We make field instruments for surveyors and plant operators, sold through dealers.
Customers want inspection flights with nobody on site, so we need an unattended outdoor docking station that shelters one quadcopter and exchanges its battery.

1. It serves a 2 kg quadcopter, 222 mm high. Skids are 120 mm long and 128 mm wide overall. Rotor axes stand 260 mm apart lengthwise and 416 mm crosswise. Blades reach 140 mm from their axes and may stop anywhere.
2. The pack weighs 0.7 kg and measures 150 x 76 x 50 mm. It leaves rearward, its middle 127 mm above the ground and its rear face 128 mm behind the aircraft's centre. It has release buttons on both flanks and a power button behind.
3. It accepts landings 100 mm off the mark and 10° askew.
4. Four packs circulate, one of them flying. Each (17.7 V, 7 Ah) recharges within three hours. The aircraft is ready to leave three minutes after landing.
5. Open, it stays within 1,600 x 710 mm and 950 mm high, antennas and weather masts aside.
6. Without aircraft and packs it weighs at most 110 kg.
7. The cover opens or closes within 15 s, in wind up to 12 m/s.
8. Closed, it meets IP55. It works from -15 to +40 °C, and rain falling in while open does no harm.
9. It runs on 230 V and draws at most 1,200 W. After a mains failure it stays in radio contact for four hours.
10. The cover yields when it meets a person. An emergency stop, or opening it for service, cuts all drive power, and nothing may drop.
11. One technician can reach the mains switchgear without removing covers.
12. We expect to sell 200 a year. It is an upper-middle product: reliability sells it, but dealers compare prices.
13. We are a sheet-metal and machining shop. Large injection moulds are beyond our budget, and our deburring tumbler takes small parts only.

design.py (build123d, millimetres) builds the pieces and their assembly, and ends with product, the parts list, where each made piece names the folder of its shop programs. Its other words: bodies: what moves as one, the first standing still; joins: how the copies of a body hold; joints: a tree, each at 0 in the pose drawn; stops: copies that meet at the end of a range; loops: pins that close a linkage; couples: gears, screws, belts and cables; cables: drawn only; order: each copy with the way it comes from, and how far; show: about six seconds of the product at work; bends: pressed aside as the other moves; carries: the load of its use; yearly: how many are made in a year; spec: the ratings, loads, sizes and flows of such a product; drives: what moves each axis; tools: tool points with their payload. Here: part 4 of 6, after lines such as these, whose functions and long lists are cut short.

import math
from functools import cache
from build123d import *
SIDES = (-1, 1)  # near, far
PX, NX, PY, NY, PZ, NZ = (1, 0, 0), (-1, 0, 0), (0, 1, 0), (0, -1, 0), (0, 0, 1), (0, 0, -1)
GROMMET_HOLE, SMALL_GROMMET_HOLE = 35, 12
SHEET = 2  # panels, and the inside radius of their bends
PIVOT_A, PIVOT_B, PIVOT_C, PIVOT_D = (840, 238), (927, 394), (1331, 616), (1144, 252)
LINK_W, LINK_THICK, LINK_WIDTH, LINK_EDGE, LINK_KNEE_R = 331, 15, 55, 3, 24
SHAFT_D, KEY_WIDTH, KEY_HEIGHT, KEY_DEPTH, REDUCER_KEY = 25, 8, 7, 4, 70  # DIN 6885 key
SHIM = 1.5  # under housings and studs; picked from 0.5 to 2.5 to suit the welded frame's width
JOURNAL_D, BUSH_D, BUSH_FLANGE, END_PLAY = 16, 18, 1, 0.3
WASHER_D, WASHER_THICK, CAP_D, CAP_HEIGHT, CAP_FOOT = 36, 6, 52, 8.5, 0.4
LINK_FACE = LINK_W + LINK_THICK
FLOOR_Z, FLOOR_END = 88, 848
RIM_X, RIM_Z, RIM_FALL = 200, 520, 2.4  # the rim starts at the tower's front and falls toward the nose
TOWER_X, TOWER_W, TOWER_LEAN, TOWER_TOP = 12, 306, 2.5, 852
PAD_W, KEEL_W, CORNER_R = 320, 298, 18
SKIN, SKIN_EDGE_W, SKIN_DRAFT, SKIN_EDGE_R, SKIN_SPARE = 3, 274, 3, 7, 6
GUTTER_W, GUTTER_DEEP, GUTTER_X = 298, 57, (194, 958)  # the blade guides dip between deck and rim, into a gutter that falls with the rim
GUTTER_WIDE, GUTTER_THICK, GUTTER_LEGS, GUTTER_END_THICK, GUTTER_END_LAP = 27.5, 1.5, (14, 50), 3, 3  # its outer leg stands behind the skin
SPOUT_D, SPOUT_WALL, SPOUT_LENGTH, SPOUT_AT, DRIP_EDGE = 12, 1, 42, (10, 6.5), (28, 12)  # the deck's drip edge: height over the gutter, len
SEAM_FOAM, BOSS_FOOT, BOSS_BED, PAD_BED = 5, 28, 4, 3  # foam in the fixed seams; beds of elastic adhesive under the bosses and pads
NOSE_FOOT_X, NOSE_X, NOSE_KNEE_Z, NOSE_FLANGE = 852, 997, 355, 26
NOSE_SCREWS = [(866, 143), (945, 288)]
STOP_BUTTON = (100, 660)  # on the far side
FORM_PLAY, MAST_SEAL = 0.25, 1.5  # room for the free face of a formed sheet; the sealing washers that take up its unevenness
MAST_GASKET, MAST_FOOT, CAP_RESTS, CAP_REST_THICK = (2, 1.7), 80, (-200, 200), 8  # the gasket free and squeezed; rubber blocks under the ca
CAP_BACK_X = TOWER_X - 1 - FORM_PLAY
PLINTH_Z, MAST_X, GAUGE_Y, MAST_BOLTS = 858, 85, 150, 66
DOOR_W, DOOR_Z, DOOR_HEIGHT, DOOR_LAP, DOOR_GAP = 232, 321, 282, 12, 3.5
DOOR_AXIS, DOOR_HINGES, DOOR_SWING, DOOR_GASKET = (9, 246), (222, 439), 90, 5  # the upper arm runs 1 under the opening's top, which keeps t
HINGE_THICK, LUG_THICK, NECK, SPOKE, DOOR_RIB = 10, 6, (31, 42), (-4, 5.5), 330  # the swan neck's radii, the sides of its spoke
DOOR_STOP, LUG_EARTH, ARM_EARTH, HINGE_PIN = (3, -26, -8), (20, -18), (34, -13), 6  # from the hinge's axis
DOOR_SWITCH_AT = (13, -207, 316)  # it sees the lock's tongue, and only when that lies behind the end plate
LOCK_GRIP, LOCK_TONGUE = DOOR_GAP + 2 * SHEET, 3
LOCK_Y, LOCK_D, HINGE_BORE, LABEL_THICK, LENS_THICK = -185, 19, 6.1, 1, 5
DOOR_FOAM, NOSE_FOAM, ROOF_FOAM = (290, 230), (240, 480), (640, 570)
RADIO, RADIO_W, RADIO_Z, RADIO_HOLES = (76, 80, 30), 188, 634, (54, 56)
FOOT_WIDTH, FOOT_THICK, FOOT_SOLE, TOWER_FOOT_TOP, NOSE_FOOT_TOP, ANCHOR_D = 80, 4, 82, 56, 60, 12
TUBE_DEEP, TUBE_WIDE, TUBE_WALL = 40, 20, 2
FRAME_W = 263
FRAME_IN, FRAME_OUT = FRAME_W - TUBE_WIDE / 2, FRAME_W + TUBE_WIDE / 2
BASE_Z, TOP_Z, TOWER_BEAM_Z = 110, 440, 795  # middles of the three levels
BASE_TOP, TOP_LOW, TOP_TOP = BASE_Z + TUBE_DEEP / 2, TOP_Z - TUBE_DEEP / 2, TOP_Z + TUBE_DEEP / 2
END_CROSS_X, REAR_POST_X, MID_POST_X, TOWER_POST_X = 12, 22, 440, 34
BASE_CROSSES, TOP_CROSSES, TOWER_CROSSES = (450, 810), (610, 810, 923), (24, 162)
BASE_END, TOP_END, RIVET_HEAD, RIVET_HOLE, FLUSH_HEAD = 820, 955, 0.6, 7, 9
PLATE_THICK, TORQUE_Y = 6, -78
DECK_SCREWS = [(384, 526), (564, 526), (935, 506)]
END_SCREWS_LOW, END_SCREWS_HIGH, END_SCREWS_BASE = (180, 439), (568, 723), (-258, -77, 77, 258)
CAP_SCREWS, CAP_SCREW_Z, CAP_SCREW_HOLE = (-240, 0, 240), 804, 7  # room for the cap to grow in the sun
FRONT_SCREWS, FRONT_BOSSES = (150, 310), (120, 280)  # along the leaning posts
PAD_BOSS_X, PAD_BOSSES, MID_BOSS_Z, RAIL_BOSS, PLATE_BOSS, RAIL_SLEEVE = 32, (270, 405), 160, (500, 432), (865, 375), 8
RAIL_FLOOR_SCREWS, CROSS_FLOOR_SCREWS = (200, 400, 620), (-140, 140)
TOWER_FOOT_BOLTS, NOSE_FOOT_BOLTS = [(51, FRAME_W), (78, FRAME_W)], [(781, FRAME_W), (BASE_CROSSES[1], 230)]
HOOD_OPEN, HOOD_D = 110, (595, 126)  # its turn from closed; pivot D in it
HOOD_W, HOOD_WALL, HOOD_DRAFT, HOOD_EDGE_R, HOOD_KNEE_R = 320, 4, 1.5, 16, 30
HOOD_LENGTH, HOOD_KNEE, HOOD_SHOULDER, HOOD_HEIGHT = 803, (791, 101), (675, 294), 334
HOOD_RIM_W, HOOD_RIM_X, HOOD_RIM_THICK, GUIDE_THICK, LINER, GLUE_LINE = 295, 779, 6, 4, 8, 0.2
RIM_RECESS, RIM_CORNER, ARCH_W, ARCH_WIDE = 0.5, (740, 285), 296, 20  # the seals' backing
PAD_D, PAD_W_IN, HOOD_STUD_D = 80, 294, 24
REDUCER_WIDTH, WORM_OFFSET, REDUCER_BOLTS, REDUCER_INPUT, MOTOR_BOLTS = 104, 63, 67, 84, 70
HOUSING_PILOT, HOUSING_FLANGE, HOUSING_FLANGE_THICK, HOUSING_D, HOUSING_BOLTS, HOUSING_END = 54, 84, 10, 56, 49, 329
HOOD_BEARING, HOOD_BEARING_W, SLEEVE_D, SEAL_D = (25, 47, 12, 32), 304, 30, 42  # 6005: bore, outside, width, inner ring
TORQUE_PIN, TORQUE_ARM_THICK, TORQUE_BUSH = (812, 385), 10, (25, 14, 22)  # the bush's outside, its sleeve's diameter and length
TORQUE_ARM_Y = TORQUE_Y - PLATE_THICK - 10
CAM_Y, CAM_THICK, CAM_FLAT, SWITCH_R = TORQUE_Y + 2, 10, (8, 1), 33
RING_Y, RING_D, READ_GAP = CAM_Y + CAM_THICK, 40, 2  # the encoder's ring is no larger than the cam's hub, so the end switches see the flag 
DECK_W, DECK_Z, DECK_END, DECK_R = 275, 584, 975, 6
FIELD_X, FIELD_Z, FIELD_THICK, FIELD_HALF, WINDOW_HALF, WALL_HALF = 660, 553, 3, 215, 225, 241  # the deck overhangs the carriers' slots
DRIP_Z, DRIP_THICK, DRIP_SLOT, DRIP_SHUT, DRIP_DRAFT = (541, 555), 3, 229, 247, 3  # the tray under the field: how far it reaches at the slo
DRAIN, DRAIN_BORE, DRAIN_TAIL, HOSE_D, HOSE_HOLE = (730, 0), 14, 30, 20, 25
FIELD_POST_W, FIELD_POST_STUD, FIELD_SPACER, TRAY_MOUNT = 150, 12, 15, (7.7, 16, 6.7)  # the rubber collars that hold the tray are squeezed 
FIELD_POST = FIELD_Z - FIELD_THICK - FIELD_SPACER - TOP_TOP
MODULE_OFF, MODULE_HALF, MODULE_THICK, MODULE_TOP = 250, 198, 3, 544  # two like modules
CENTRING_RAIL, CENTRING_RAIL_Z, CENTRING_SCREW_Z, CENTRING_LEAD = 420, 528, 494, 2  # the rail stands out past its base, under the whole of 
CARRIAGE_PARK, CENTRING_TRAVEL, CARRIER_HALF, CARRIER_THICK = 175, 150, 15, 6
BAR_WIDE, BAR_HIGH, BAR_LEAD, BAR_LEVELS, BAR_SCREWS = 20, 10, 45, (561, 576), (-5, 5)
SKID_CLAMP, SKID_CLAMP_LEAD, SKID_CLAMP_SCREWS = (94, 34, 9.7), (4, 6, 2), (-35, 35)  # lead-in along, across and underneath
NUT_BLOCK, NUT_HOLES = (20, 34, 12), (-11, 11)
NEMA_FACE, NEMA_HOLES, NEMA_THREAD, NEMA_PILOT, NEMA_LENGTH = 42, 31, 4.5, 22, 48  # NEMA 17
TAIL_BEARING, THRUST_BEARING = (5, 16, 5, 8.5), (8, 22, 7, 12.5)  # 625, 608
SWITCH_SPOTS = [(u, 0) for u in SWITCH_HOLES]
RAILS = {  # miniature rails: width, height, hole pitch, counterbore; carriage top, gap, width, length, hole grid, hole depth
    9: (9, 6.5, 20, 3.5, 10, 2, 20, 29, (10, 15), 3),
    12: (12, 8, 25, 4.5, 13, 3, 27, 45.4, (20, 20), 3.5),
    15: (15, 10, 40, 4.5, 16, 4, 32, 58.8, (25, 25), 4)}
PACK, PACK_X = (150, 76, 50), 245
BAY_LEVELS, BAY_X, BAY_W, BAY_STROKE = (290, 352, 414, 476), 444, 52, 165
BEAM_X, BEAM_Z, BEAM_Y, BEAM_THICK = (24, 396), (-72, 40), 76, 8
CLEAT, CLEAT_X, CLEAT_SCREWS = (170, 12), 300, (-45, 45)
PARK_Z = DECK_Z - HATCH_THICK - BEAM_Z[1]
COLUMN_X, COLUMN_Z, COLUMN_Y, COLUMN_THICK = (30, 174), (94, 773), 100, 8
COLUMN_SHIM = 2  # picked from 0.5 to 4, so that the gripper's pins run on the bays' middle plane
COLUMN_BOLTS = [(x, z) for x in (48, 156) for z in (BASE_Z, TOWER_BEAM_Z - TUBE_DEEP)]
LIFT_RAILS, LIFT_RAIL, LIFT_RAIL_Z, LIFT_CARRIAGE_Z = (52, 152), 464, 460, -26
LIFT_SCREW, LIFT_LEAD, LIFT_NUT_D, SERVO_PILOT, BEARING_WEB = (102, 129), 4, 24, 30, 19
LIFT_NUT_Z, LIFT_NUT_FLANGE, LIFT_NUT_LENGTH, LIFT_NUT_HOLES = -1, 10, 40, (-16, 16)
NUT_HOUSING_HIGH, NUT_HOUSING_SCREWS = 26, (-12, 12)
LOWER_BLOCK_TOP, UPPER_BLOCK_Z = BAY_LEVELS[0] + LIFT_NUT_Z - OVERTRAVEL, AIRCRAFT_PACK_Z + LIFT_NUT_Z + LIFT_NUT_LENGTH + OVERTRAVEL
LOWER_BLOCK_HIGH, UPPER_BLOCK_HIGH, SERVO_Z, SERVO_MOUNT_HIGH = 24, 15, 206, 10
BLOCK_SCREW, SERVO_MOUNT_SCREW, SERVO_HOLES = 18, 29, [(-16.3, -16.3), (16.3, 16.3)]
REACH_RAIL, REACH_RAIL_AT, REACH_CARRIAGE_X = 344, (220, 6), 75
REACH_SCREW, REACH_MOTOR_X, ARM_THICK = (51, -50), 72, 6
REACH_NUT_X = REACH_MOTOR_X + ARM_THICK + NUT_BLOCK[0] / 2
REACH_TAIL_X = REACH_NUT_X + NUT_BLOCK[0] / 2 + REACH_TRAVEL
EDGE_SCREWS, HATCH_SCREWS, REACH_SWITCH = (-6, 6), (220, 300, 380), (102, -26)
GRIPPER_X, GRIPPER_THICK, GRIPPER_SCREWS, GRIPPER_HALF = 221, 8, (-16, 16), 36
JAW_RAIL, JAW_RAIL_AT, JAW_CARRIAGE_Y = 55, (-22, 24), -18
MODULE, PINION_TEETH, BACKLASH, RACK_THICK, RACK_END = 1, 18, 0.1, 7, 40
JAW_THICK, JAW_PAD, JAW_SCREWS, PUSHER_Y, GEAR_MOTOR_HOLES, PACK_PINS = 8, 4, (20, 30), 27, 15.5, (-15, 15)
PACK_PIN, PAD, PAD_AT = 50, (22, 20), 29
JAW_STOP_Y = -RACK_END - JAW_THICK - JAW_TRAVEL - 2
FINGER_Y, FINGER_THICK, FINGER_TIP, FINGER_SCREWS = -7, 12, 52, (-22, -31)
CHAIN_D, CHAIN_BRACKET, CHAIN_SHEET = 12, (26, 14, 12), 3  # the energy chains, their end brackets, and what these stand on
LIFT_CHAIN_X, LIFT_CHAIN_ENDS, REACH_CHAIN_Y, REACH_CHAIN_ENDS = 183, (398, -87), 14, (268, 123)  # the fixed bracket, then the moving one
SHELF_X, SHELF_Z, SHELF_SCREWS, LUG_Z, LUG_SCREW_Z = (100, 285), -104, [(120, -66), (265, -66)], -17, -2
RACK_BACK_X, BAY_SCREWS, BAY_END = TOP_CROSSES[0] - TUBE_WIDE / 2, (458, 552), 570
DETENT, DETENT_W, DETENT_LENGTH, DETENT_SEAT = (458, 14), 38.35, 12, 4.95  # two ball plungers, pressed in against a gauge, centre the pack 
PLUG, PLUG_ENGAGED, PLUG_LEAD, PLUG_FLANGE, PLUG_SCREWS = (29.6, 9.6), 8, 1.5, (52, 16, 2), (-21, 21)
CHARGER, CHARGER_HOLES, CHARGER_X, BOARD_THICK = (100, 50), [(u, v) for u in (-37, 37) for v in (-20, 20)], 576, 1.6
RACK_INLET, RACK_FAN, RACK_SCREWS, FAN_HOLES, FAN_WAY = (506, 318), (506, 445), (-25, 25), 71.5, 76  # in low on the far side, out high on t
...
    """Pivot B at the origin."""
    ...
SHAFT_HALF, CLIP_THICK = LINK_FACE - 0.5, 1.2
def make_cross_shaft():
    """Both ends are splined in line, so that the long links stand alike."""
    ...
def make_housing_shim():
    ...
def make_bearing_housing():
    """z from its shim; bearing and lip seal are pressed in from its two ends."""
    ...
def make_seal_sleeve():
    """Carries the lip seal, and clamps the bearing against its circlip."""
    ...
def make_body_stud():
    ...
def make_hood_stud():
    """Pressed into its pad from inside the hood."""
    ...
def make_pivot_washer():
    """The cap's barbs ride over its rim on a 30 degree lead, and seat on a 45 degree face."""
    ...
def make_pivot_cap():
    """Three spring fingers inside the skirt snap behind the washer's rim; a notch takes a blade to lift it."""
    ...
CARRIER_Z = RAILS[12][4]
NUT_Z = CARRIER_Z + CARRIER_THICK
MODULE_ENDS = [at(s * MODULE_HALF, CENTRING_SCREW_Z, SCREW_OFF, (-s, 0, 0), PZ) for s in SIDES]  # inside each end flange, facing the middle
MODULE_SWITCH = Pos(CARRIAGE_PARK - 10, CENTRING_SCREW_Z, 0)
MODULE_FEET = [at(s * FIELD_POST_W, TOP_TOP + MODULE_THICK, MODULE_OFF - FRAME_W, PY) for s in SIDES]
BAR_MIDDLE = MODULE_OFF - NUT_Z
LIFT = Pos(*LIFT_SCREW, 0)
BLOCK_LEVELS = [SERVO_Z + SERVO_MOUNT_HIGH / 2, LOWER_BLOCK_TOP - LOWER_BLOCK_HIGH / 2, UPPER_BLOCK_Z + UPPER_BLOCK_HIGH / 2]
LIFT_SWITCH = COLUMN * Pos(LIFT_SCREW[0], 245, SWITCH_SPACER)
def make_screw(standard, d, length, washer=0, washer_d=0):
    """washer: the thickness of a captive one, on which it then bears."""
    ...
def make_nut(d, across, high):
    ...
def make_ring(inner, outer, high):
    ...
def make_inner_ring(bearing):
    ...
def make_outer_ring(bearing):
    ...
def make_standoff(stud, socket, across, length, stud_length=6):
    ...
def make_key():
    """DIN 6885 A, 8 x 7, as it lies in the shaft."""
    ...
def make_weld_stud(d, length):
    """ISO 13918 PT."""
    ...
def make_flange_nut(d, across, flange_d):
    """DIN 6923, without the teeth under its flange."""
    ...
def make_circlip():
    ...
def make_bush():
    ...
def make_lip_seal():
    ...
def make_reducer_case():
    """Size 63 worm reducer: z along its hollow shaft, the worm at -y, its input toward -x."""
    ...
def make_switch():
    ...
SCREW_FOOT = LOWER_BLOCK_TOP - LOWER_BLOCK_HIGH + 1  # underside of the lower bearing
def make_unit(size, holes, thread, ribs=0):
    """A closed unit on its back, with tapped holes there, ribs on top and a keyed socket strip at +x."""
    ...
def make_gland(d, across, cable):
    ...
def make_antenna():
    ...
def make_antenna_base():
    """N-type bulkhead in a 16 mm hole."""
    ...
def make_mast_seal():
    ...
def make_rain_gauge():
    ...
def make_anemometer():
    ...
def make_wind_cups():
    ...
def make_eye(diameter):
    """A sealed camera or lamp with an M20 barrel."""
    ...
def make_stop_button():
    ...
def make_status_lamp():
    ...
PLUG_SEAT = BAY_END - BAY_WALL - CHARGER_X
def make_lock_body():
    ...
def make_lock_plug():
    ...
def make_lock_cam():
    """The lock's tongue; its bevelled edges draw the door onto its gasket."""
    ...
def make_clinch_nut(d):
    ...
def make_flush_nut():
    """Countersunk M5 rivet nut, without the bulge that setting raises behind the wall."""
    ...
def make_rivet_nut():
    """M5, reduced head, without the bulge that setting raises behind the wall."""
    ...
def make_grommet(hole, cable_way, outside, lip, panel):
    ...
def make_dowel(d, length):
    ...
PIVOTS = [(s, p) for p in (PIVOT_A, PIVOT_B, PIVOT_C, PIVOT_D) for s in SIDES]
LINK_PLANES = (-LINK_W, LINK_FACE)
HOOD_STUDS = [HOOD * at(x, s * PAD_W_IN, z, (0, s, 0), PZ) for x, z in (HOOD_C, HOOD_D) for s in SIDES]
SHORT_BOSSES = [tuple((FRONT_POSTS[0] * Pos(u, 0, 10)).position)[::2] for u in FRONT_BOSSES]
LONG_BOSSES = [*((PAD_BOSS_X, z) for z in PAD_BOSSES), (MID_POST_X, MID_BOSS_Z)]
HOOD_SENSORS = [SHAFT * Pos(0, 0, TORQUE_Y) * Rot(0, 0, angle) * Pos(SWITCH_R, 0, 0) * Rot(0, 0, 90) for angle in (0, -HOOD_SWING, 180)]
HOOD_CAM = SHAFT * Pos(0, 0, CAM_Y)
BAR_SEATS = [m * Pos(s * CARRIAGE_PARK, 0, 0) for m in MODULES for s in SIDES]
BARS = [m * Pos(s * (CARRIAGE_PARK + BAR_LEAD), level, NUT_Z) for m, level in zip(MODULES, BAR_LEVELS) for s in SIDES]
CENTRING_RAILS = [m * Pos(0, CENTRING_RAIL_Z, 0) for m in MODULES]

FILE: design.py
DRIVE_ENDS = [m * MODULE_ENDS[e > 0] for m, e in zip(MODULES, MOTOR_ENDS)]
TAIL_ENDS = [m * MODULE_ENDS[e < 0] for m, e in zip(MODULES, MOTOR_ENDS)]
CENTRING_MOTORS = [p * Pos(0, 0, -MODULE_THICK) for p in DRIVE_ENDS]
LIFT_RAIL_PLACES = [COLUMN * Pos(x, LIFT_RAIL_Z, 0) * Rot(0, 0, 90) for x in LIFT_RAILS]
LIFT_NUT = LIFT * Pos(0, 0, PARK_Z + LIFT_NUT_Z)
SERVO = LIFT * Pos(0, 0, SERVO_Z)
LIFT_BEARINGS = [LIFT * Pos(0, 0, z) for z in (SCREW_FOOT, LOWER_BLOCK_TOP - THRUST_BEARING[2] - 1, UPPER_BLOCK_Z + UPPER_BLOCK_HIGH - THRUST_BEARING[2] - 1)]
REACH_MOTOR, REACH_TAIL = (at(x, REACH_SCREW[0], PARK_Z + REACH_SCREW[1], PX, PY) for x in (REACH_MOTOR_X, REACH_TAIL_X))
REACH_CARRIAGE, REACH_NUT = BEAM * Pos(REACH_CARRIAGE_X, REACH_RAIL_AT[1], 0), BEAM * Pos(REACH_NUT_X, REACH_SCREW[1], NUT_Z)
TAIL_BEARINGS = [p * Pos(0, 0, 0.5) for p in (*TAIL_ENDS, REACH_TAIL)]
JAW_RAILS = [j * Pos(*JAW_RAIL_AT, 0) for j in JAW_SIDES]
JAW_CARRIAGES = [j * Pos(JAW_CARRIAGE_Y, JAW_RAIL_AT[1], 0) for j in JAW_SIDES]
PINION = GRIPPER * Pos(0, 0, RAILS[9][4]) * Rot(0, 0, 90)
GEAR_MOTOR = GRIPPER * Pos(0, 0, -GRIPPER_THICK) * Rot(0, 0, 90)
FANS = [side(-1, *RACK_FAN, BAY_W + SHEET), on_tray(*TRAY_FAN)]
SUPPLIES = [BULKHEAD * Pos(x, z, 0) for x, z in SUPPLY_AT]
RADIOS = [at(TOWER_X + SHEET, s * RADIO_W, RADIO_Z, PX, (0, -s, 0)) for s in SIDES]
CONTROLLER_POSTS = on(on_tray(*CONTROLLER_AT), CONTROLLER_HOLES)
FIELD_POSTS = [Pos(x, s * FIELD_POST_W, TOP_TOP) for x in TOP_CROSSES[:2] for s in SIDES]
DOOR = at(-DOOR_GAP, 0, DOOR_Z, NX, NY)
LOCK = DOOR * Pos(-LOCK_Y, 0, SHEET)
HINGES = [Pos(*DOOR_AXIS, z) for z in DOOR_HINGES]

DOOR_SWITCH = at(*DOOR_SWITCH_AT, PZ, PY)
TONGUE = LOCK * Pos(0, 0, -LOCK_GRIP - LOCK_TONGUE)
MASTS = [p * Pos(0, 0, MAST_SEAL) for p in CAP_HOLES[16.5][:3]]  # two antennas and the rain gauge, each on a sealing washer
DIN_DEVICES = {"Breaker": (1, -46, 36, 68), "Surge protector": (1, -9, 36, 68), "Mains terminals": (1, 34, 46, 68),  # rail, place along it, width, depth
               "Safety relay": (0, -52, 22.5, 114), "Contactor": (0, -17, 45, 92), "Backup unit": (0, 35, 54, 114)}
FUSES = side(-1, *FUSE_BLOCK_AT, BAY_W + SHEET)
MONITOR_SEAT = side(-1, *MONITOR_AT, BAY_W + SHEET)
POLES = [(x - 62, y + v, FLOOR_TOP + BATTERY[2] + 5) for x, y in BATTERY_AT for v in (-32, 32)]  # plus, minus, plus, minus
BONDS = [at(SHEET, -130, 160, PX), at(BULKHEAD_X[0], -185, 170, NX), FRONT * at(-200, 100, -SHEET, NZ), at(240, -200, DECK_Z - SHEET, NZ)]  # end plate, bulkhead, tower front, deck
SKID_CLAMPS = [bar * at(0, -BAR_HIGH / 2 - SKID_CLAMP[2], BAR_MIDDLE, PY, (0, 0, -s)) for bar, s in zip(BARS[2:], SIDES)]
HATCH_CLEAT = BEAM * Pos(CLEAT_X, BEAM_Z[1] - CLEAT[1] / 2, CLEAT[1] / 2)
CHAIN_BRACKETS = [at(LIFT_CHAIN_X, TRAY_Y - SHEET, LIFT_CHAIN_ENDS[0], NY, PZ), at(LIFT_CHAIN_X, BEAM_Y, PARK_Z + LIFT_CHAIN_ENDS[1], PY, PZ),
                  Pos(REACH_CHAIN_ENDS[0], REACH_CHAIN_Y, PARK_Z + SHELF_Z), at(REACH_CHAIN_ENDS[1], REACH_CHAIN_Y, PARK_Z + LUG_Z - CHAIN_SHEET, NZ, PX)]
RACK_FEET = [(RACK_BACK_X - 16, s * 22) for s in SIDES]
NOSE_SLOPE = at(NOSE_FOOT_X, 0, FLOOR_Z, (FLOOR_Z - NOSE_KNEE_Z, 0, NOSE_X - NOSE_FOOT_X), (NOSE_X - NOSE_FOOT_X, 0, NOSE_KNEE_Z - FLOOR_Z))
FLOOR_SPOTS = [*((x, s * FRAME_W) for x in RAIL_FLOOR_SCREWS for s in SIDES), *((x, y) for x in (END_CROSS_X, *BASE_CROSSES) for y in CROSS_FLOOR_SCREWS)]
BRACKET_SPOTS = [*((x, y + v) for x, y in BATTERY_AT for v in STRAP_HOLES), *RACK_FEET,
                 *((x, y) for y in (BULKHEAD_Y + 16, TRAY_Y - 13) for x in PANEL_SCREWS)]
GROMMETS = [*(at(BULKHEAD_X[0], y, z, NX) for y, z in ((-205, 310), (-208, 126), (-162, 126))), side(-1, 153, 126, -BULKHEAD_Y), on_tray(256, 150)]
FOOT_SPOTS = [(x, s * w) for x, w in TOWER_FOOT_BOLTS + NOSE_FOOT_BOLTS for s in SIDES]


def each(places, points, z=0):
    return [p for place in places for p in on(place, points, z)]


def switch_screws(places):
    return each(places, SWITCH_SPOTS, 5)


SCREWS = {  # standard, thread, length, places
    "Floor screw": ("ISO7380", 5, 16, under(Location(), FLOOR_SPOTS, FLOOR_Z)),
    "Bracket screw": ("ISO7380", 5, 8, under(Location(), BRACKET_SPOTS, FLOOR_Z)),
    "Cooler screw": ("ISO7380", 6, 12, under(Pos(*COOLER_AT, FLOOR_Z), grid(*COOLER_HOLES))),
    "Foot bolt": ("ISO4762", 8, 20, on(Location(), FOOT_SPOTS, FLOOR_TOP + TUBE_WALL)),
    "End screw": ("ISO7380", 5, 16, [at(x, s * FRAME_W, z, NX) for x, levels in ((0, END_SCREWS_LOW), (TOWER_X, END_SCREWS_HIGH)) for z in levels for s in SIDES]
                  + [at(0, y, BASE_Z, NX) for y in END_SCREWS_BASE]),
    "Radio screw": ("ISO7380", 5, 8, [p for radio in RADIOS for p in under(radio, grid(*RADIO_HOLES), -SHEET)]),
    "Cap screw": ("ISO7380", 5, 16, [at(CAP_BACK_X, y, CAP_SCREW_Z, NX) for y in CAP_SCREWS]),
    "Mast screw": ("ISO4762", 4, 10, [p * at(0, 0, -SKIN - FORM_PLAY, NZ) for p in MAST_SCREWS]),
    "Front screw": ("ISO7380", 5, 16, [p * at(u, 0, -TUBE_DEEP / 2 - SHEET, NZ) for p in FRONT_POSTS for u in FRONT_SCREWS]),
    "Nose screw": ("ISO7380", 5, 10, [side(s, x, z, KEEL_W) for s in SIDES for x, z in NOSE_SCREWS]),
    "Deck screw": ("ISO7380", 5, 16, [side(s, x, z, DECK_W) for s in SIDES for x, z in DECK_SCREWS]),
    "Skin screw": ("ISO4762", 5, 12, [inward(s, x, z, FRAME_OUT - TUBE_WALL) for s in SIDES for x, z in SHORT_BOSSES + LONG_BOSSES]),
    "Skin plate screw": ("ISO4762", 5, 16, [inward(s, *PLATE_BOSS, FRAME_OUT - PLATE_THICK) for s in SIDES]),
    "Skin rail screw": ("ISO4762", 5, 30, [inward(s, *RAIL_BOSS, FRAME_IN) for s in SIDES]),
    "Housing screw": ("ISO4762", 6, 16, [p for s in SIDES for p in on(inward(s, *PIVOT_A, FRAME_OUT - PLATE_THICK), grid(HOUSING_BOLTS, HOUSING_BOLTS))]),
    "Stud screw": ("ISO4762", 8, 20, [inward(s, *PIVOT_B, FRAME_OUT - PLATE_THICK - 4) for s in SIDES]),
    "Pivot screw": ("ISO10642", 8, 20, [side(s, *p, LINK_FACE + WASHER_THICK + END_PLAY * (p != PIVOT_A)) for s, p in PIVOTS]),
    "Reducer screw": ("ISO4762", 8, 20, on(SHAFT, grid(REDUCER_BOLTS, REDUCER_BOLTS), TORQUE_ARM_Y)),
    "Torque screw": ("ISO4762", 8, 40, [side(1, *TORQUE_PIN, TORQUE_Y)]),
    "Hood motor screw": ("ISO4762", 6, 16, under(HOOD_MOTOR, grid(MOTOR_BOLTS, MOTOR_BOLTS), -8)),
    "Hood sensor screw": ("ISO4762", 3, 10, switch_screws(HOOD_SENSORS)),
    "Cam set screw": ("ISO4026", 5, 8, [HOOD_CAM * at(SHAFT_D / 2 - CAM_FLAT[1] + 8, 0, CAM_THICK / 2, PX)]),
    "Module screw": ("ISO4762", 5, 16, [m * p for m in MODULES for p in MODULE_FEET]),
    "Centring rail screw": ("ISO4762", 3, 8, each(CENTRING_RAILS, rail_screws(12, 2 * MODULE_HALF), RAILS[12][1] - RAILS[12][3])),
    "Centring switch screw": ("ISO4762", 3, 8, switch_screws([m * MODULE_SWITCH for m in MODULES])),
    "Centring motor screw": ("ISO4762", 3, 8, each(DRIVE_ENDS, grid(NEMA_HOLES, NEMA_HOLES))),
    "Holder screw": ("ISO7380", 3, 8, [p for end in TAIL_ENDS for p in under(end, grid(NEMA_HOLES, NEMA_HOLES), -MODULE_THICK)]),
    "Carrier screw": ("ISO4762", 3, 10, each([p * Pos(0, CENTRING_RAIL_Z, 0) for p in BAR_SEATS], carriage_holes(12), NUT_Z)),
    "Centring nut screw": ("ISO4762", 4, 16, each(BAR_SEATS, [(0, CENTRING_SCREW_Z + v) for v in NUT_HOLES], NUT_Z + NUT_BLOCK[2])),
    "Bar screw": ("ISO7380", 4, 16, [p for bar in BARS for p in under(bar, [(u, 0) for u in BAR_SCREWS], -CARRIER_THICK)]),
    "Clamp screw": ("ISO7380", 4, 16, [p for clamp in SKID_CLAMPS for p in under(clamp, [(u, 0) for u in SKID_CLAMP_SCREWS])]),
    "Field screw": ("ISO10642", 4, 25, [p * Pos(0, 0, FIELD_Z - TOP_TOP) for p in FIELD_POSTS]),
    "Column screw": ("ISO4762", 5, 25, under(COLUMN, COLUMN_BOLTS, -COLUMN_THICK)),
    "Lift rail screw": ("ISO4762", 3, 12, each(LIFT_RAIL_PLACES, rail_screws(15, LIFT_RAIL), RAILS[15][1] - RAILS[15][3])),
    "Lift switch screw": ("ISO4762", 3, 16, switch_screws([LIFT_SWITCH])),
    "Block screw": ("ISO4762", 5, 16, on(COLUMN, [(LIFT_SCREW[0] + s * u, z) for u, z in zip((SERVO_MOUNT_SCREW, BLOCK_SCREW, BLOCK_SCREW), BLOCK_LEVELS) for s in SIDES])),
    "Servo screw": ("ISO4762", 4, 12, under(SERVO, SERVO_HOLES, -5)),
    "Ball nut screw": ("ISO4762", 4, 16, under(LIFT_NUT, [(u, 0) for u in LIFT_NUT_HOLES], 4.5)),
    "Beam screw": ("ISO4762", 3, 12, each([BEAM * Pos(x, LIFT_CARRIAGE_Z, 0) for x in LIFT_RAILS], carriage_holes(15))),
    "Nut housing screw": ("ISO4762", 5, 16, on(BEAM, [(LIFT_SCREW[0] + u, LIFT_NUT_Z + LIFT_NUT_FLANGE + 16) for u in NUT_HOUSING_SCREWS])),
    "Reach rail screw": ("ISO4762", 3, 10, on(BEAM * Pos(*REACH_RAIL_AT, 0), rail_screws(12, REACH_RAIL), RAILS[12][1] - RAILS[12][3])),
    "Reach switch screw": ("ISO4762", 3, 10, switch_screws([BEAM * Pos(*REACH_SWITCH, 0)])),
    "Edge screw": ("ISO7380", 3, 16, under(BEAM, [(x + ARM_THICK / 2, REACH_SCREW[1] + v) for x in (REACH_MOTOR_X, REACH_TAIL_X) for v in EDGE_SCREWS], -BEAM_THICK)),
    "Reach motor screw": ("ISO4762", 3, 10, on(REACH_MOTOR, grid(NEMA_HOLES, NEMA_HOLES), ARM_THICK)),
    "Hatch screw": ("ISO10642", 4, 12, [Pos(x, BEAM_Y + BEAM_THICK / 2, DECK_Z) for x in HATCH_SCREWS]),
    "Cleat screw": ("ISO7380", 5, 20, under(HATCH_CLEAT, [(u, 0) for u in CLEAT_SCREWS], -CLEAT[1] / 2 - BEAM_THICK)),
    "Shelf screw": ("ISO4762", 3, 10, on(BEAM, SHELF_SCREWS, CHAIN_SHEET)),
    "Lug screw": ("ISO4762", 3, 8, on(BEAM * Pos(REACH_CHAIN_ENDS[1], LUG_SCREW_Z, 0), SWITCH_SPOTS, NUT_Z + CHAIN_SHEET)),
    "Chain screw": ("ISO4762", 3, 10, switch_screws(CHAIN_BRACKETS)),
    "Finger screw": ("ISO4762", 4, 16, under(GRIPPER, [(FINGER_Y, v) for v in FINGER_SCREWS], -2 * GRIPPER_THICK)),
    "Arm screw": ("ISO4762", 3, 10, on(REACH_CARRIAGE, carriage_holes(12), NUT_Z)),
    "Reach nut screw": ("ISO4762", 4, 16, on(REACH_NUT, [(0, v) for v in NUT_HOLES], NUT_BLOCK[2])),
    "Gripper screw": ("ISO4762", 4, 16, under(BEAM, [(GRIPPER_X - GRIPPER_THICK / 2, v) for v in GRIPPER_SCREWS], CARRIER_Z)),
    "Jaw rail screw": ("ISO4762", 3, 8, each(JAW_RAILS, rail_screws(9, JAW_RAIL), RAILS[9][1] - RAILS[9][3])),
    "Gear motor screw": ("ISO4762", 3, 12, on(GRIPPER, grid(GEAR_MOTOR_HOLES, GEAR_MOTOR_HOLES))),
    "Pinion set screw": ("ISO4026", 3, 4, [PINION * at(6.5, 0, -4.5, PX)]),
    "Gear rack screw": ("ISO4762", 3, 10, each(JAW_CARRIAGES, carriage_holes(9), RAILS[9][4] + RACK_THICK)),
    "Jaw screw": ("ISO4762", 3, 16, [j * at(-RACK_END - JAW_THICK, v, RAILS[9][4] + RACK_THICK / 2, NX) for j in JAW_SIDES for v in JAW_SCREWS]),
    "Bay screw": ("TAPPING", 2.9, 13, [side(s, x, z, BAY_W + SHEET) for z in BAY_LEVELS for s in SIDES for x in BAY_SCREWS]),
    "Charger screw": ("TAPPING", 2.9, 9.5, each(CHARGERS, CHARGER_HOLES, BOARD_THICK)),
    "Plug screw": ("TAPPING", 2.9, 9.5, [p for charger in CHARGERS for p in under(charger, [(u, 0) for u in PLUG_SCREWS], PLUG_SEAT - PLUG_FLANGE[2])]),
    "Fuse block screw": ("ISO7380", 4, 8, on(FUSES, [(u, 0) for u in FUSE_BLOCK_HOLES], 3.5)),
    "Monitor screw": ("ISO7380", 4, 8, on(MONITOR_SEAT, [(u, 0) for u in MONITOR_HOLES], 3.5)),
    "Rack screw": ("ISO4762", 5, 8, [at(RACK_BACK_X + TUBE_WALL, y, TOP_Z, PX) for y in RACK_SCREWS]),
    "Stay screw": ("ISO4762", 5, 16, [inward(s, x, TOP_Z, FRAME_IN - SHEET) for s, x in zip(SIDES, (BULKHEAD_STAY_X, TRAY_STAY_X))]),
    "Fan screw": ("ISO7380", 4, 8, each(FANS, grid(FAN_HOLES, FAN_HOLES), 3.5)),
    "Supply screw": ("ISO7380", 4, 6, [p for supply in SUPPLIES for p in under(supply, grid(*SUPPLY_HOLES), -SHEET)]),
    "DIN screw": ("ISO7380", 4, 6, each(DINS, [(u, 0) for u in DIN_HOLES], 1)),
    "Tray screw": ("ISO7380", 4, 8, [p for spot, holes in ((COMPUTER_AT, COMPUTER_HOLES), *((d, DRIVER_HOLES) for d in DRIVERS_AT)) for p in under(on_tray(*spot), grid(*holes), -SHEET)]),
    "Controller screw": ("ISO4762", 3, 8, [p * Pos(0, 0, CONTROLLER_LIFT + BOARD_THICK) for p in CONTROLLER_POSTS]),
    "Lock cam screw": ("ISO7380", 5, 8, [TONGUE * at(0, 0, 0, NZ)]),
    "Door switch screw": ("ISO4762", 3, 10, switch_screws([DOOR_SWITCH])),
    "Earth screw": ("ISO7380", 4, 6, [HINGES[1] * at(*LUG_EARTH, -LUG_THICK, NZ), HINGES[0] * Pos(*ARM_EARTH, HINGE_THICK)]),
}
CAPTIVE = {  # thickness and diameter of captive lock washers, which also keep the tips off the floors of shallow catalogue holes
    "Carrier screw": (1, 5.7), "Arm screw": (1, 5.7), "Centring motor screw": (1, 5.7), "Beam screw": (0.5, 5.7), "Gear rack screw": (0.5, 5.7), "Lock cam screw": (1, 12),
    "Module screw": (1, 12), "Rack screw": (1, 12), "Stay screw": (1, 12)}


def behind(name, depth, up=NZ):
    return [p * at(0, 0, -depth, up) for p in SCREWS[name][3]]


PLACES = {
    **{name: places for name, (_, places, _) in TUBES.items()},
    **{name: places for name, (_, _, _, places) in SCREWS.items()},
    **{name: [DINS[rail] * Pos(u, 0, 0)] for name, (rail, u, *_) in DIN_DEVICES.items()},
    **{name: [Location()] for name in ("Torque plate", "Torque arm", "Floor", "Near skin", "Far skin", "End plate", "Nose", "Deck", "Drip tray", "Hatch", "Bay rack", "Fan plate", "Bulkhead", "Board tray")},
    "Near front post": FRONT_POSTS[:1], "Far front post": FRONT_POSTS[1:],
    "Rivet nut": behind("Column screw", COLUMN_THICK + COLUMN_SHIM + RIVET_HEAD, PZ),
    "Flush nut": [p for name in ("Floor screw", "End screw", "Front screw", "Deck screw") for p in behind(name, SHEET, PZ)]
                 + behind("Cap screw", TOWER_CROSSES[0] - TUBE_WIDE / 2 - CAP_BACK_X, PZ) + FIELD_POSTS + behind("Module screw", MODULE_THICK, PZ) + behind("Stay screw", SHEET, PZ),
    "Bracket clinch nut": behind("Bracket screw", 2 * SHEET) + behind("Rack screw", TUBE_WALL + SHEET),
    "Panel clinch nut": behind("DIN screw", 1 + SHEET) + behind("Fan screw", 3.5 + SHEET) + behind("Fuse block screw", 3.5 + SHEET) + behind("Monitor screw", 3.5 + SHEET),
    "Buffer clinch nut": [m * at(0, CENTRING_SCREW_Z, -MODULE_THICK, NZ) for m in MODULES], "Post clinch nut": [p * at(0, 0, -SHEET, NZ) for p in CONTROLLER_POSTS + on(CHAIN_BRACKETS[0], SWITCH_SPOTS)],
    "Grommet": GROMMETS,
    "Small grommet": [*(m * Pos(MODULE_LEAD_X, CENTRING_SCREW_Z, 0) for m in MODULES), *(p * Pos(*SPOUT_AT, GUTTER_END_THICK / 2) for p in GUTTER_ENDS[:2])],
    "Tray bush": [p * at(0, 0, z - TOP_TOP, up) for z, up in ((DRIP_Z[0], NZ), (DRIP_Z[0] + DRIP_THICK, PZ)) for p in FIELD_POSTS],
    "Gutter": [GUTTER_LINE * at(sum(GUTTER_X) / 2, s * FRAME_OUT, 0, PZ, (s, 0, 0)) for s in SIDES], "Gutter end": GUTTER_ENDS, "Spout": SPOUTS,
    "Drain plug": on(Location(), FLOOR_DRAINS, FLOOR_TOP), "Hose grommet": [Pos(*DRAIN, FLOOR_TOP)], "Exhaust duct": [Pos(*CONDENSER_WAYS[1], EXHAUST_Z)],
    "Pivot plate": [Pos(0, s * (FRAME_OUT - PLATE_THICK / 2), 0) for s in SIDES],
    "Hinge lug": HINGES, "Hinge arm": HINGES, "Hinge pin": [p * Pos(0, 0, -LUG_THICK) for p in HINGES],
    "Door stop": [p * at(SPOKE[0], 0, 0, PX, NZ) for p in HINGES], "Door switch": [DOOR_SWITCH], "Switch lug": [DOOR_SWITCH],
    "Tower foot": TOWER_FEET, "Nose foot": NOSE_FEET,
    "Foot nut": under(Location(), FOOT_SPOTS, FLOOR_Z - FOOT_THICK),
    "Earth stud": [Pos(*EARTH_STUD, BASE_TOP)], "Earth nut": [Pos(*EARTH_STUD, BASE_TOP + z) for z in (1, 9)], "Bond stud": BONDS, "Bond nut": [p * Pos(0, 0, 1) for p in BONDS],
    "Mains gland": under(Location(), [MAINS_GLAND], FLOOR_Z), "Mains gland nut": [Pos(*MAINS_GLAND, FLOOR_TOP)],
    "Data gland": under(Location(), [DATA_GLAND], FLOOR_Z), "Data gland nut": [Pos(*DATA_GLAND, FLOOR_TOP)],
    # skins and tower
    "Short boss": [side(s, x, z, FRAME_OUT) for s in SIDES for x, z in (*SHORT_BOSSES, RAIL_BOSS, PLATE_BOSS)],
    "Long boss": [side(s, x, z, FRAME_OUT) for s in SIDES for x, z in LONG_BOSSES], "Rail sleeve": [side(s, *RAIL_BOSS, FRAME_IN) for s in SIDES],
    "Boss bed": [side(s, x, z, w - SKIN) for s in SIDES for spots, w in (((*SHORT_BOSSES, RAIL_BOSS, PLATE_BOSS), TOWER_W), (LONG_BOSSES, PAD_W)) for x, z in spots],
    "Near vent": [at(0, SKIN - TOWER_W, 0, NY, PX)], "Far vent": [at(0, TOWER_W - SKIN, 0, PY, NX)],
    "Lens": [at(0, y, 0, NY, PX) for y in (SKIN - TOWER_W, TOWER_W - SKIN + LENS_THICK)],
    "Vent filter": [at(0, y, 0, NY, PX) for y in (SKIN + 2 + LINER - TOWER_W, TOWER_W - SKIN - 2)],
    "Status lamp": [inward(s, 682, 418, TOWER_W - SKIN - 2) for s in SIDES],
    "Stop button": [side(1, *STOP_BUTTON, TOWER_W)], "Stop button nut": [inward(1, *STOP_BUTTON, TOWER_W - SKIN)],
    "Nose standoff": [side(s, x, z, FRAME_OUT) for s in SIDES for x, z in NOSE_SCREWS],
    "Nose insulation": [NOSE_SLOPE * Pos(160, 0, SHEET)],
    "Tower front": [FRONT], "Camera": on(FRONT, CAMERAS), "Fill light": on(FRONT, [FILL_LIGHT]), "Sounder": on(FRONT, [SOUNDER]), "Camera nut": under(FRONT, [*CAMERAS, FILL_LIGHT, SOUNDER], -SHEET),
    "Front gasket": [FRONT * Pos(0, 0, -SHEET)], "Deck seal": [FRONT], "Cap seal": [FRONT * at(0, TOWER_TOP - RIM_Z - SHEET, -12, NY, PX)],
    "Cap rest": [at(TOWER_CROSSES[1], y, TOWER_BEAM_Z + TUBE_DEEP / 2, NY, PX) for y in CAP_RESTS],
    "Tower cap": [CAP], "Antenna base": MASTS[:2], "Antenna": MASTS[:2], "Rain gauge": MASTS[2:],
    "Mast seal": [p * at(0, 0, -depth, NZ) for depth in (0, SKIN + MAST_SEAL) for p in MASTS], "Mast nut": [p * at(0, 0, -SKIN - 2 * MAST_SEAL, NZ) for p in MASTS],
    **{name: [Pos(MAST_X, 0, PLINTH_Z + MAST_GASKET[1])] for name in ("Anemometer", "Wind cups", "Mast gasket")},
    "Radio": RADIOS[:1], "RTK receiver": RADIOS[1:],
    "Door": [DOOR], "Door gasket": [DOOR * Pos(0, 0, -DOOR_GASKET)], "Door insulation": [DOOR * Pos(0, 0, -LINER)], "Rating plate": [DOOR * Pos(-48, 9, SHEET)],
    "Lock body": [LOCK], "Lock plug": [LOCK], "Lock nut": [LOCK * at(0, 0, -SHEET, NZ)], "Lock cam": [TONGUE],
    # hood and linkage
    "Hood shell": [HOOD * SHELL.inverse()], "Hood rim": [HOOD * Pos(0, 0, RIM_RECESS)], "Rim seal": [HOOD * Pos(0, 0, RIM_RECESS)],
    "Hood arch": [HOOD * HOOD_FRONT], "Edge seal": [HOOD * HOOD_FRONT],
    "Blade guide": [HOOD * at(0, y, 0, NY, PX) for y in (GUIDE_THICK - HOOD_RIM_W, HOOD_RIM_W)],
    "Side liner": [HOOD * Pos(0, s * (HOOD_W - HOOD_WALL), 0) * Rot(s * HOOD_DRAFT, 0, 0) * at(0, LINER * (s < 0), 0, NY, PX) for s in SIDES],
    "Roof liner": [HOOD * Pos(0, 0, HOOD_HEIGHT) * Rot(0, ROOF_FALL, 0) * at(330, 0, -HOOD_WALL, NZ, PX)],
    "Upper pad": HOOD_STUDS[:2], "Lower pad": HOOD_STUDS[2:], "Hood stud": HOOD_STUDS,
    "Pad bed": [stud * Pos(0, 0, pad_thick(p)) * Rot(0, HOOD_DRAFT, 0) for stud, p in zip(HOOD_STUDS, (HOOD_C, HOOD_C, HOOD_D, HOOD_D))],
    "Long link": [at(PIVOT_A[0], y, PIVOT_A[1], NY, PX) for y in LINK_PLANES],
    "Short link": [at(PIVOT_B[0], y, PIVOT_B[1], NY, (PIVOT_D[0] - PIVOT_B[0], 0, PIVOT_D[1] - PIVOT_B[1])) for y in LINK_PLANES],
    "Bush": [side(s, *p, LINK_W) for s, p in PIVOTS[2:]],
    "Pivot washer": [side(s, *p, LINK_FACE + END_PLAY * (p != PIVOT_A)) for s, p in PIVOTS],
    "Pivot cap": [side(s, *p, LINK_FACE + END_PLAY * (p != PIVOT_A)) for s, p in PIVOTS],
    "Body stud": [side(s, *PIVOT_B, FRAME_OUT + SHIM) for s in SIDES], "Stud shim": [side(s, *PIVOT_B, FRAME_OUT) for s in SIDES], "Stud washer": [inward(s, *PIVOT_B, FRAME_OUT - PLATE_THICK) for s in SIDES],

    "Cross shaft": [SHAFT], "Reducer key": [REDUCER],
    "Torque bush": [side(-1, *TORQUE_PIN, PLATE_THICK - TORQUE_Y)], "Torque nut": [side(-1, *TORQUE_PIN, PLATE_THICK - TORQUE_Y + TORQUE_BUSH[2])],
    **{name: [side(s, *PIVOT_A, w) for s in SIDES] for name, w in (
        ("Housing shim", FRAME_OUT), ("Bearing housing", FRAME_OUT + SHIM), ("Shaft bearing outer", HOOD_BEARING_W), ("Shaft bearing inner", HOOD_BEARING_W),
        ("Circlip", HOOD_BEARING_W - CLIP_THICK), ("Seal sleeve", HOOD_BEARING_W + HOOD_BEARING[2]), ("Lip seal", HOUSING_END - 7))},
    "Reducer case": [REDUCER], "Reducer wheel": [REDUCER], "Reducer worm": [HOOD_MOTOR], "Hood motor": [HOOD_MOTOR], "Hood motor shaft": [HOOD_MOTOR],
    "Switch cam": [HOOD_CAM], "Encoder ring": [SHAFT * Pos(0, 0, RING_Y)], "Hood switch": HOOD_SENSORS[:2], "Encoder head": HOOD_SENSORS[2:],
    # deck and centring
    "Field wall": [Pos(FIELD_X, 0, 0) * Rot(0, 0, 90 * k) * at(WALL_HALF, 0, 0, PX, PY) for k in range(4)], "Field post": FIELD_POSTS, "Field plate": [Pos(FIELD_X, 0, FIELD_Z)],
    "Field spacer": [p * Pos(0, 0, FIELD_POST) for p in FIELD_POSTS], "Drain outlet": [Pos(*DRAIN, DRIP_Z[0])],
    "Hatch wiper": [Pos(0, 0, DECK_Z - SHEET)], "Nose seal": [at(DECK_END, 0, DECK_END_FOOT + 4, PX, PY)], "Skid clamp": SKID_CLAMPS,
    "Module base": MODULES, "Centring rail": CENTRING_RAILS, "Centring carriage": [p * Pos(0, CENTRING_RAIL_Z, 0) for p in BAR_SEATS],
    "Carrier": [m * Pos(s * CARRIAGE_PARK, 0, CARRIER_Z + CARRIER_THICK / 2) * Rot(0, 90 - 90 * s, 0) for m in MODULES for s in SIDES],
    "Centring bar": BARS, "Centring nut": [p * Pos(0, CENTRING_SCREW_Z, NUT_Z) for p in BAR_SEATS],
    "Centring motor": CENTRING_MOTORS, "Centring screw": CENTRING_MOTORS, "Tail holder": TAIL_ENDS,
    "Tail bearing outer": TAIL_BEARINGS, "Tail bearing inner": TAIL_BEARINGS,
    "Centre buffer": [m * Pos(0, CENTRING_SCREW_Z, 0) for m in MODULES],
    "Home switch": [*(m * MODULE_SWITCH for m in MODULES), LIFT_SWITCH, BEAM * Pos(*REACH_SWITCH, 0)],
    # pack handler
    "Column": [COLUMN], "Switch spacer": [LIFT_SWITCH], "Lift rail": LIFT_RAIL_PLACES, "Lift carriage": [COLUMN * Pos(x, PARK_Z + LIFT_CARRIAGE_Z, 0) * Rot(0, 0, 90) for x in LIFT_RAILS],
    "Servo mount": [SERVO], "Lift servo": [SERVO], "Lift servo shaft": [SERVO], "Coupling": [SERVO * Pos(0, 0, 14)],
    "Thrust block": [LIFT * Pos(0, 0, LOWER_BLOCK_TOP - LOWER_BLOCK_HIGH)], "Steady block": [LIFT * Pos(0, 0, UPPER_BLOCK_Z)],
    "Lift bearing outer": LIFT_BEARINGS, "Lift bearing inner": LIFT_BEARINGS, "Bearing spacer": [LIFT * Pos(0, 0, SCREW_FOOT + THRUST_BEARING[2])], "Bearing nut": [LIFT * at(0, 0, SCREW_FOOT, NZ)],
    "Ball screw": [LIFT], "Ball nut": [LIFT_NUT], "Nut housing": [LIFT_NUT * Pos(0, 0, LIFT_NUT_FLANGE)],
    "Beam": [BEAM], "Reach rail": [BEAM * Pos(*REACH_RAIL_AT, 0)], "Reach carriage": [REACH_CARRIAGE], "Arm": [BEAM * Pos(0, 0, CARRIER_Z)],
    "Motor bracket": [REACH_MOTOR], "Tail bracket": [REACH_TAIL], "Reach motor": [REACH_MOTOR], "Reach screw": [REACH_MOTOR], "Reach nut": [REACH_NUT],
    "Column shim": behind("Column screw", COLUMN_THICK), "Hatch cleat": [HATCH_CLEAT], "Chain shelf": [BEAM], "Chain lug": [BEAM], "Chain bracket": CHAIN_BRACKETS,
    "Pack finger": [GRIPPER * at(FINGER_Y, 0, 0, NX, PZ)],
    "Gripper plate": [GRIPPER], "Jaw rail": JAW_RAILS, "Jaw carriage": JAW_CARRIAGES, "Gear rack": [j * Pos(0, 0, RAILS[9][4]) for j in JAW_SIDES],
    "Jaw": [j * at(-RACK_END, 0, RAILS[9][4], NX, PZ) for j in JAW_SIDES], "Jaw pad": [j * at(-RACK_END, 0, RAILS[9][4] + PAD_AT, PX, PZ) for j in JAW_SIDES],
    "Pinion": [PINION], "Gear motor": [GEAR_MOTOR], "Gear motor shaft": [GEAR_MOTOR], "Jaw stop": [GRIPPER * Pos(JAW_STOP_Y, 0, -GRIPPER_THICK)],
    "Pack pin": on(GRIPPER, [(x, 0) for x in PACK_PINS], -GRIPPER_THICK), 
    **{name: [GRIPPER * Pos(PUSHER_Y, 0, 0)] for name in ("Pusher coil", "Pusher plunger", "Pusher tip")}, "Pack sensor": [GRIPPER * Pos(-PUSHER_Y, 0, 0)],
    # bays and equipment
    "Bay": BAYS, "Charger board": CHARGERS, "Pack plug": CHARGERS, "Fan": FANS, "Cabinet monitor": [MONITOR_SEAT],
    "Detent": [bay * inward(s, *DETENT, DETENT_W) for bay in BAYS for s in SIDES], "Fuse block": [FUSES], "Battery fuse": [Pos(x, y, z - 5) for x, y, z in POLES[::2]],
    "Pack": [Pos(PACK_X, 0, PARK_Z), *(Pos(PACK_X + BAY_STROKE, 0, z) for z in BAY_LEVELS[:3])],
    "Duct": [side(1, *RACK_INLET, BAY_W + SHEET)], "Climate unit": [Pos(*COOLER_AT, FLOOR_TOP)],
    "Backup battery": [Pos(x, y, FLOOR_TOP) for x, y in BATTERY_AT], "Battery strap": [Pos(x, y, FLOOR_TOP) for x, y in BATTERY_AT],
    "Power supply": SUPPLIES, "DIN rail": DINS,
    "Computer": [on_tray(*COMPUTER_AT)], "Motor driver": [on_tray(*spot) * Rot(0, 0, 180) for spot in DRIVERS_AT],
    "Controller post": CONTROLLER_POSTS, "Controller board": [on_tray(*CONTROLLER_AT) * Pos(0, 0, CONTROLLER_LIFT)],
    "Aircraft": [Pos(FIELD_X, 0, FIELD_Z)],
}


def placed(name, piece):
    return [place * piece for place in PLACES[name]]


def screws(name):
    return placed(name, make_screw(*SCREWS[name][:3], *CAPTIVE.get(name, ())))


if __name__ == "__main__":
    assembly = Compound(children=[
        *placed("End cross", make_frame_tube("End cross")),  # End cross
        *placed("Base rail", make_frame_tube("Base rail")),  # Base rail
        *placed("Base cross", make_frame_tube("Base cross")),  # Base cross
        *placed("Base bearer", make_frame_tube("Base bearer")),  # Base bearer
        *placed("Near rear post", make_frame_tube("Near rear post")),  # Near rear post
        *placed("Far rear post", make_frame_tube("Far rear post")),  # Far rear post
        *placed("Mid post", make_frame_tube("Mid post")),  # Mid post
        *placed("Top rail", make_frame_tube("Top rail")),  # Top rail
        *placed("Top cross", make_frame_tube("Top cross")),  # Top cross
        *placed("Nose cross", make_frame_tube("Nose cross")),  # Nose cross
        *placed("Deck post", make_frame_tube("Deck post")),  # Deck post
        *placed("Tower post", make_frame_tube("Tower post")),  # Tower post
        *placed("Tower rear cross", make_frame_tube("Tower rear cross")),  # Tower rear cross
        *placed("Tower front cross", make_frame_tube("Tower front cross")),  # Tower front cross
        *placed("Top bearer", make_frame_tube("Top bearer")),  # Top bearer
        *placed("Near front post", make_front_post(FRONT_POSTS[0])),  # Near front post
        *placed("Far front post", make_front_post(FRONT_POSTS[1])),  # Far front post
        *placed("Pivot plate", make_pivot_plate()),  # Pivot plate
        *placed("Torque plate", make_torque_plate()),  # Torque plate
        *placed("Gutter", make_gutter()),  # Gutter
        *placed("Gutter end", make_gutter_end()),  # Gutter end
        *placed("Spout", make_spout()),  # Spout
        *placed("Hinge lug", make_hinge_lug()),  # Hinge lug
        *placed("Door stop", make_door_stop()),  # Door stop
        *placed("Switch lug", make_switch_lug()),  # Switch lug
        *placed("Door switch", make_switch()),  # Door switch
        *placed("Rivet nut", make_rivet_nut()),  # Rivet nut
        *placed("Flush nut", make_flush_nut()),  # Flush nut
        *placed("Floor", make_floor()),  # Floor
        *placed("Exhaust duct", make_exhaust_duct()),  # Exhaust duct
        *placed("Drain plug", make_grommet(SMALL_GROMMET_HOLE, 6, 16, 1, SHEET)),  # Drain plug
        *placed("Hose grommet", make_grommet(HOSE_HOLE, HOSE_D, 30, 2, SHEET)),  # Hose grommet
        *placed("Bracket clinch nut", make_clinch_nut(5)),  # Bracket clinch nut
        *placed("Panel clinch nut", make_clinch_nut(4)),  # Panel clinch nut
        *placed("Buffer clinch nut", make_clinch_nut(4)),  # Buffer clinch nut
        *placed("Post clinch nut", make_clinch_nut(3)),  # Post clinch nut
        *placed("Grommet", make_grommet(GROMMET_HOLE, 28, 40, 2, SHEET)),  # Grommet
        *placed("Small grommet", make_grommet(SMALL_GROMMET_HOLE, 8, 15, 1.2, MODULE_THICK)),  # Small grommet
        *placed("Tower foot", make_foot(TOWER_FEET, TOWER_FOOT_TOP)),  # Tower foot
        *placed("Nose foot", make_foot(NOSE_FEET, NOSE_FOOT_TOP)),  # Nose foot
        *placed("Foot nut", make_nut(8, 13, 6.8)),  # Foot nut
        *placed("Earth stud", make_weld_stud(8, 25)),  # Earth stud
        *placed("Earth nut", make_flange_nut(8, 13, 17.9)),  # Earth nut
        *placed("Bond stud", make_weld_stud(5, 12)),  # Bond stud
        *placed("Bond nut", make_flange_nut(5, 8, 11.8)),  # Bond nut
        *placed("Mains gland", make_gland(25, 33, 14)),  # Mains gland
        *placed("Mains gland nut", make_nut(25, 32, 6)),  # Mains gland nut
        *placed("Data gland", make_gland(20, 26, 6)),  # Data gland
        *placed("Data gland nut", make_nut(20, 26, 5)),  # Data gland nut
        *placed("Near skin", make_near_skin()),  # Near skin
        *placed("Far skin", make_far_skin()),  # Far skin
        *placed("Short boss", make_skin_boss(TOWER_W)),  # Short boss
        *placed("Long boss", make_skin_boss(PAD_W)),  # Long boss
        *placed("Rail sleeve", make_ring(5.3, RAIL_SLEEVE, TUBE_WIDE)),  # Rail sleeve
        *placed("Boss bed", make_boss_bed()),  # Boss bed
        *placed("Near vent", make_near_vent()),  # Near vent
        *placed("Far vent", make_far_vent()),  # Far vent
        *placed("Lens", make_lens()),  # Lens
        *placed("Vent filter", make_vent_filter()),  # Vent filter
        *placed("Status lamp", make_status_lamp()),  # Status lamp
        *placed("Stop button", make_stop_button()),  # Stop button
        *placed("Stop button nut", make_nut(22, 28, 5)),  # Stop button nut
        *placed("End plate", make_end_plate()),  # End plate
        *placed("Radio", make_unit(RADIO, RADIO_HOLES, 5, 6)),  # Radio
        *placed("RTK receiver", make_unit(RADIO, RADIO_HOLES, 5)),  # RTK receiver
        *placed("Door", make_door()),  # Door
        *placed("Door gasket", make_door_gasket()),  # Door gasket
        *placed("Door insulation", make_door_insulation()),  # Door insulation
        *placed("Rating plate", make_rating_plate()),  # Rating plate
        *placed("Hinge arm", make_hinge_arm()),  # Hinge arm
        *placed("Hinge pin", make_dowel(HINGE_PIN, LUG_THICK + HINGE_THICK)),  # Hinge pin
        *placed("Lock body", make_lock_body()),  # Lock body
        *placed("Lock plug", make_lock_plug()),  # Lock plug
        *placed("Lock nut", make_nut(LOCK_D, 24, 4)),  # Lock nut
        *placed("Lock cam", make_lock_cam()),  # Lock cam
        *placed("Nose", make_nose()),  # Nose
        *placed("Nose standoff", make_standoff(5, 5, 8, KEEL_W - SHEET - FRAME_OUT)),  # Nose standoff
        *placed("Nose insulation", make_foam_panel(*NOSE_FOAM)),  # Nose insulation
        *placed("Tower front", make_tower_front()),  # Tower front
        *placed("Front gasket", make_front_gasket()),  # Front gasket
        *placed("Deck seal", make_deck_seal()),  # Deck seal
        *placed("Cap seal", make_cap_seal()),  # Cap seal
        *placed("Cap rest", make_cap_rest()),  # Cap rest
        *placed("Camera", make_eye(30)),  # Camera
        *placed("Fill light", make_eye(40)),  # Fill light
        *placed("Sounder", make_eye(30)),  # Sounder
        *placed("Camera nut", make_nut(20, 26, 5)),  # Camera nut
        *placed("Tower cap", make_tower_cap()),  # Tower cap
        *placed("Antenna base", make_antenna_base()),  # Antenna base
        *placed("Antenna", make_antenna()),  # Antenna
        *placed("Rain gauge", make_rain_gauge()),  # Rain gauge
        *placed("Mast seal", make_mast_seal()),  # Mast seal
        *placed("Mast nut", make_nut(16, 22, 4)),  # Mast nut
        *placed("Mast gasket", make_mast_gasket()),  # Mast gasket
        *placed("Anemometer", make_anemometer()),  # Anemometer
        *placed("Wind cups", make_wind_cups()),  # Wind cups
        *placed("Hood shell", make_hood_shell()),  # Hood shell
        *placed("Hood rim", make_hood_rim()),  # Hood rim
        *placed("Hood arch", make_hood_arch()),  # Hood arch
        *placed("Rim seal", make_rim_seal()),  # Rim seal
        *placed("Edge seal", make_edge_seal()),  # Edge seal
        *placed("Blade guide", make_blade_guide()),  # Blade guide
        *placed("Side liner", make_side_liner()),  # Side liner
        *placed("Roof liner", make_foam_panel(*ROOF_FOAM)),  # Roof liner
        *placed("Upper pad", make_pivot_pad(HOOD_C)),  # Upper pad
        *placed("Lower pad", make_pivot_pad(HOOD_D)),  # Lower pad
        *placed("Pad bed", make_ring(HOOD_STUD_D + 1, PAD_D, PAD_BED)),  # Pad bed
        *placed("Hood stud", make_hood_stud()),  # Hood stud
        *placed("Long link", make_long_link()),  # Long link
        *placed("Short link", make_short_link()),  # Short link
        *placed("Bush", make_bush()),  # Bush
        *placed("Pivot washer", make_pivot_washer()),  # Pivot washer
        *placed("Pivot cap", make_pivot_cap()),  # Pivot cap
        *placed("Body stud", make_body_stud()),  # Body stud
        *placed("Stud shim", make_ring(JOURNAL_D + 0.1, 32, SHIM)),  # Stud shim
        *placed("Stud washer", make_ring(8.4, 21, 4)),  # Stud washer
        *placed("Cross shaft", make_cross_shaft()),  # Cross shaft
        *placed("Reducer key", make_key()),  # Reducer key
        *placed("Bearing housing", make_bearing_housing()),  # Bearing housing
        *placed("Housing shim", make_housing_shim()),  # Housing shim
        *placed("Shaft bearing outer", make_outer_ring(HOOD_BEARING)),  # Shaft bearing outer
        *placed("Shaft bearing inner", make_inner_ring(HOOD_BEARING)),  # Shaft bearing inner
        *placed("Circlip", make_circlip()),  # Circlip
        *placed("Seal sleeve", make_seal_sleeve()),  # Seal sleeve
        *placed("Lip seal", make_lip_seal()),  # Lip seal
        *placed("Reducer case", make_reducer_case()),  # Reducer case
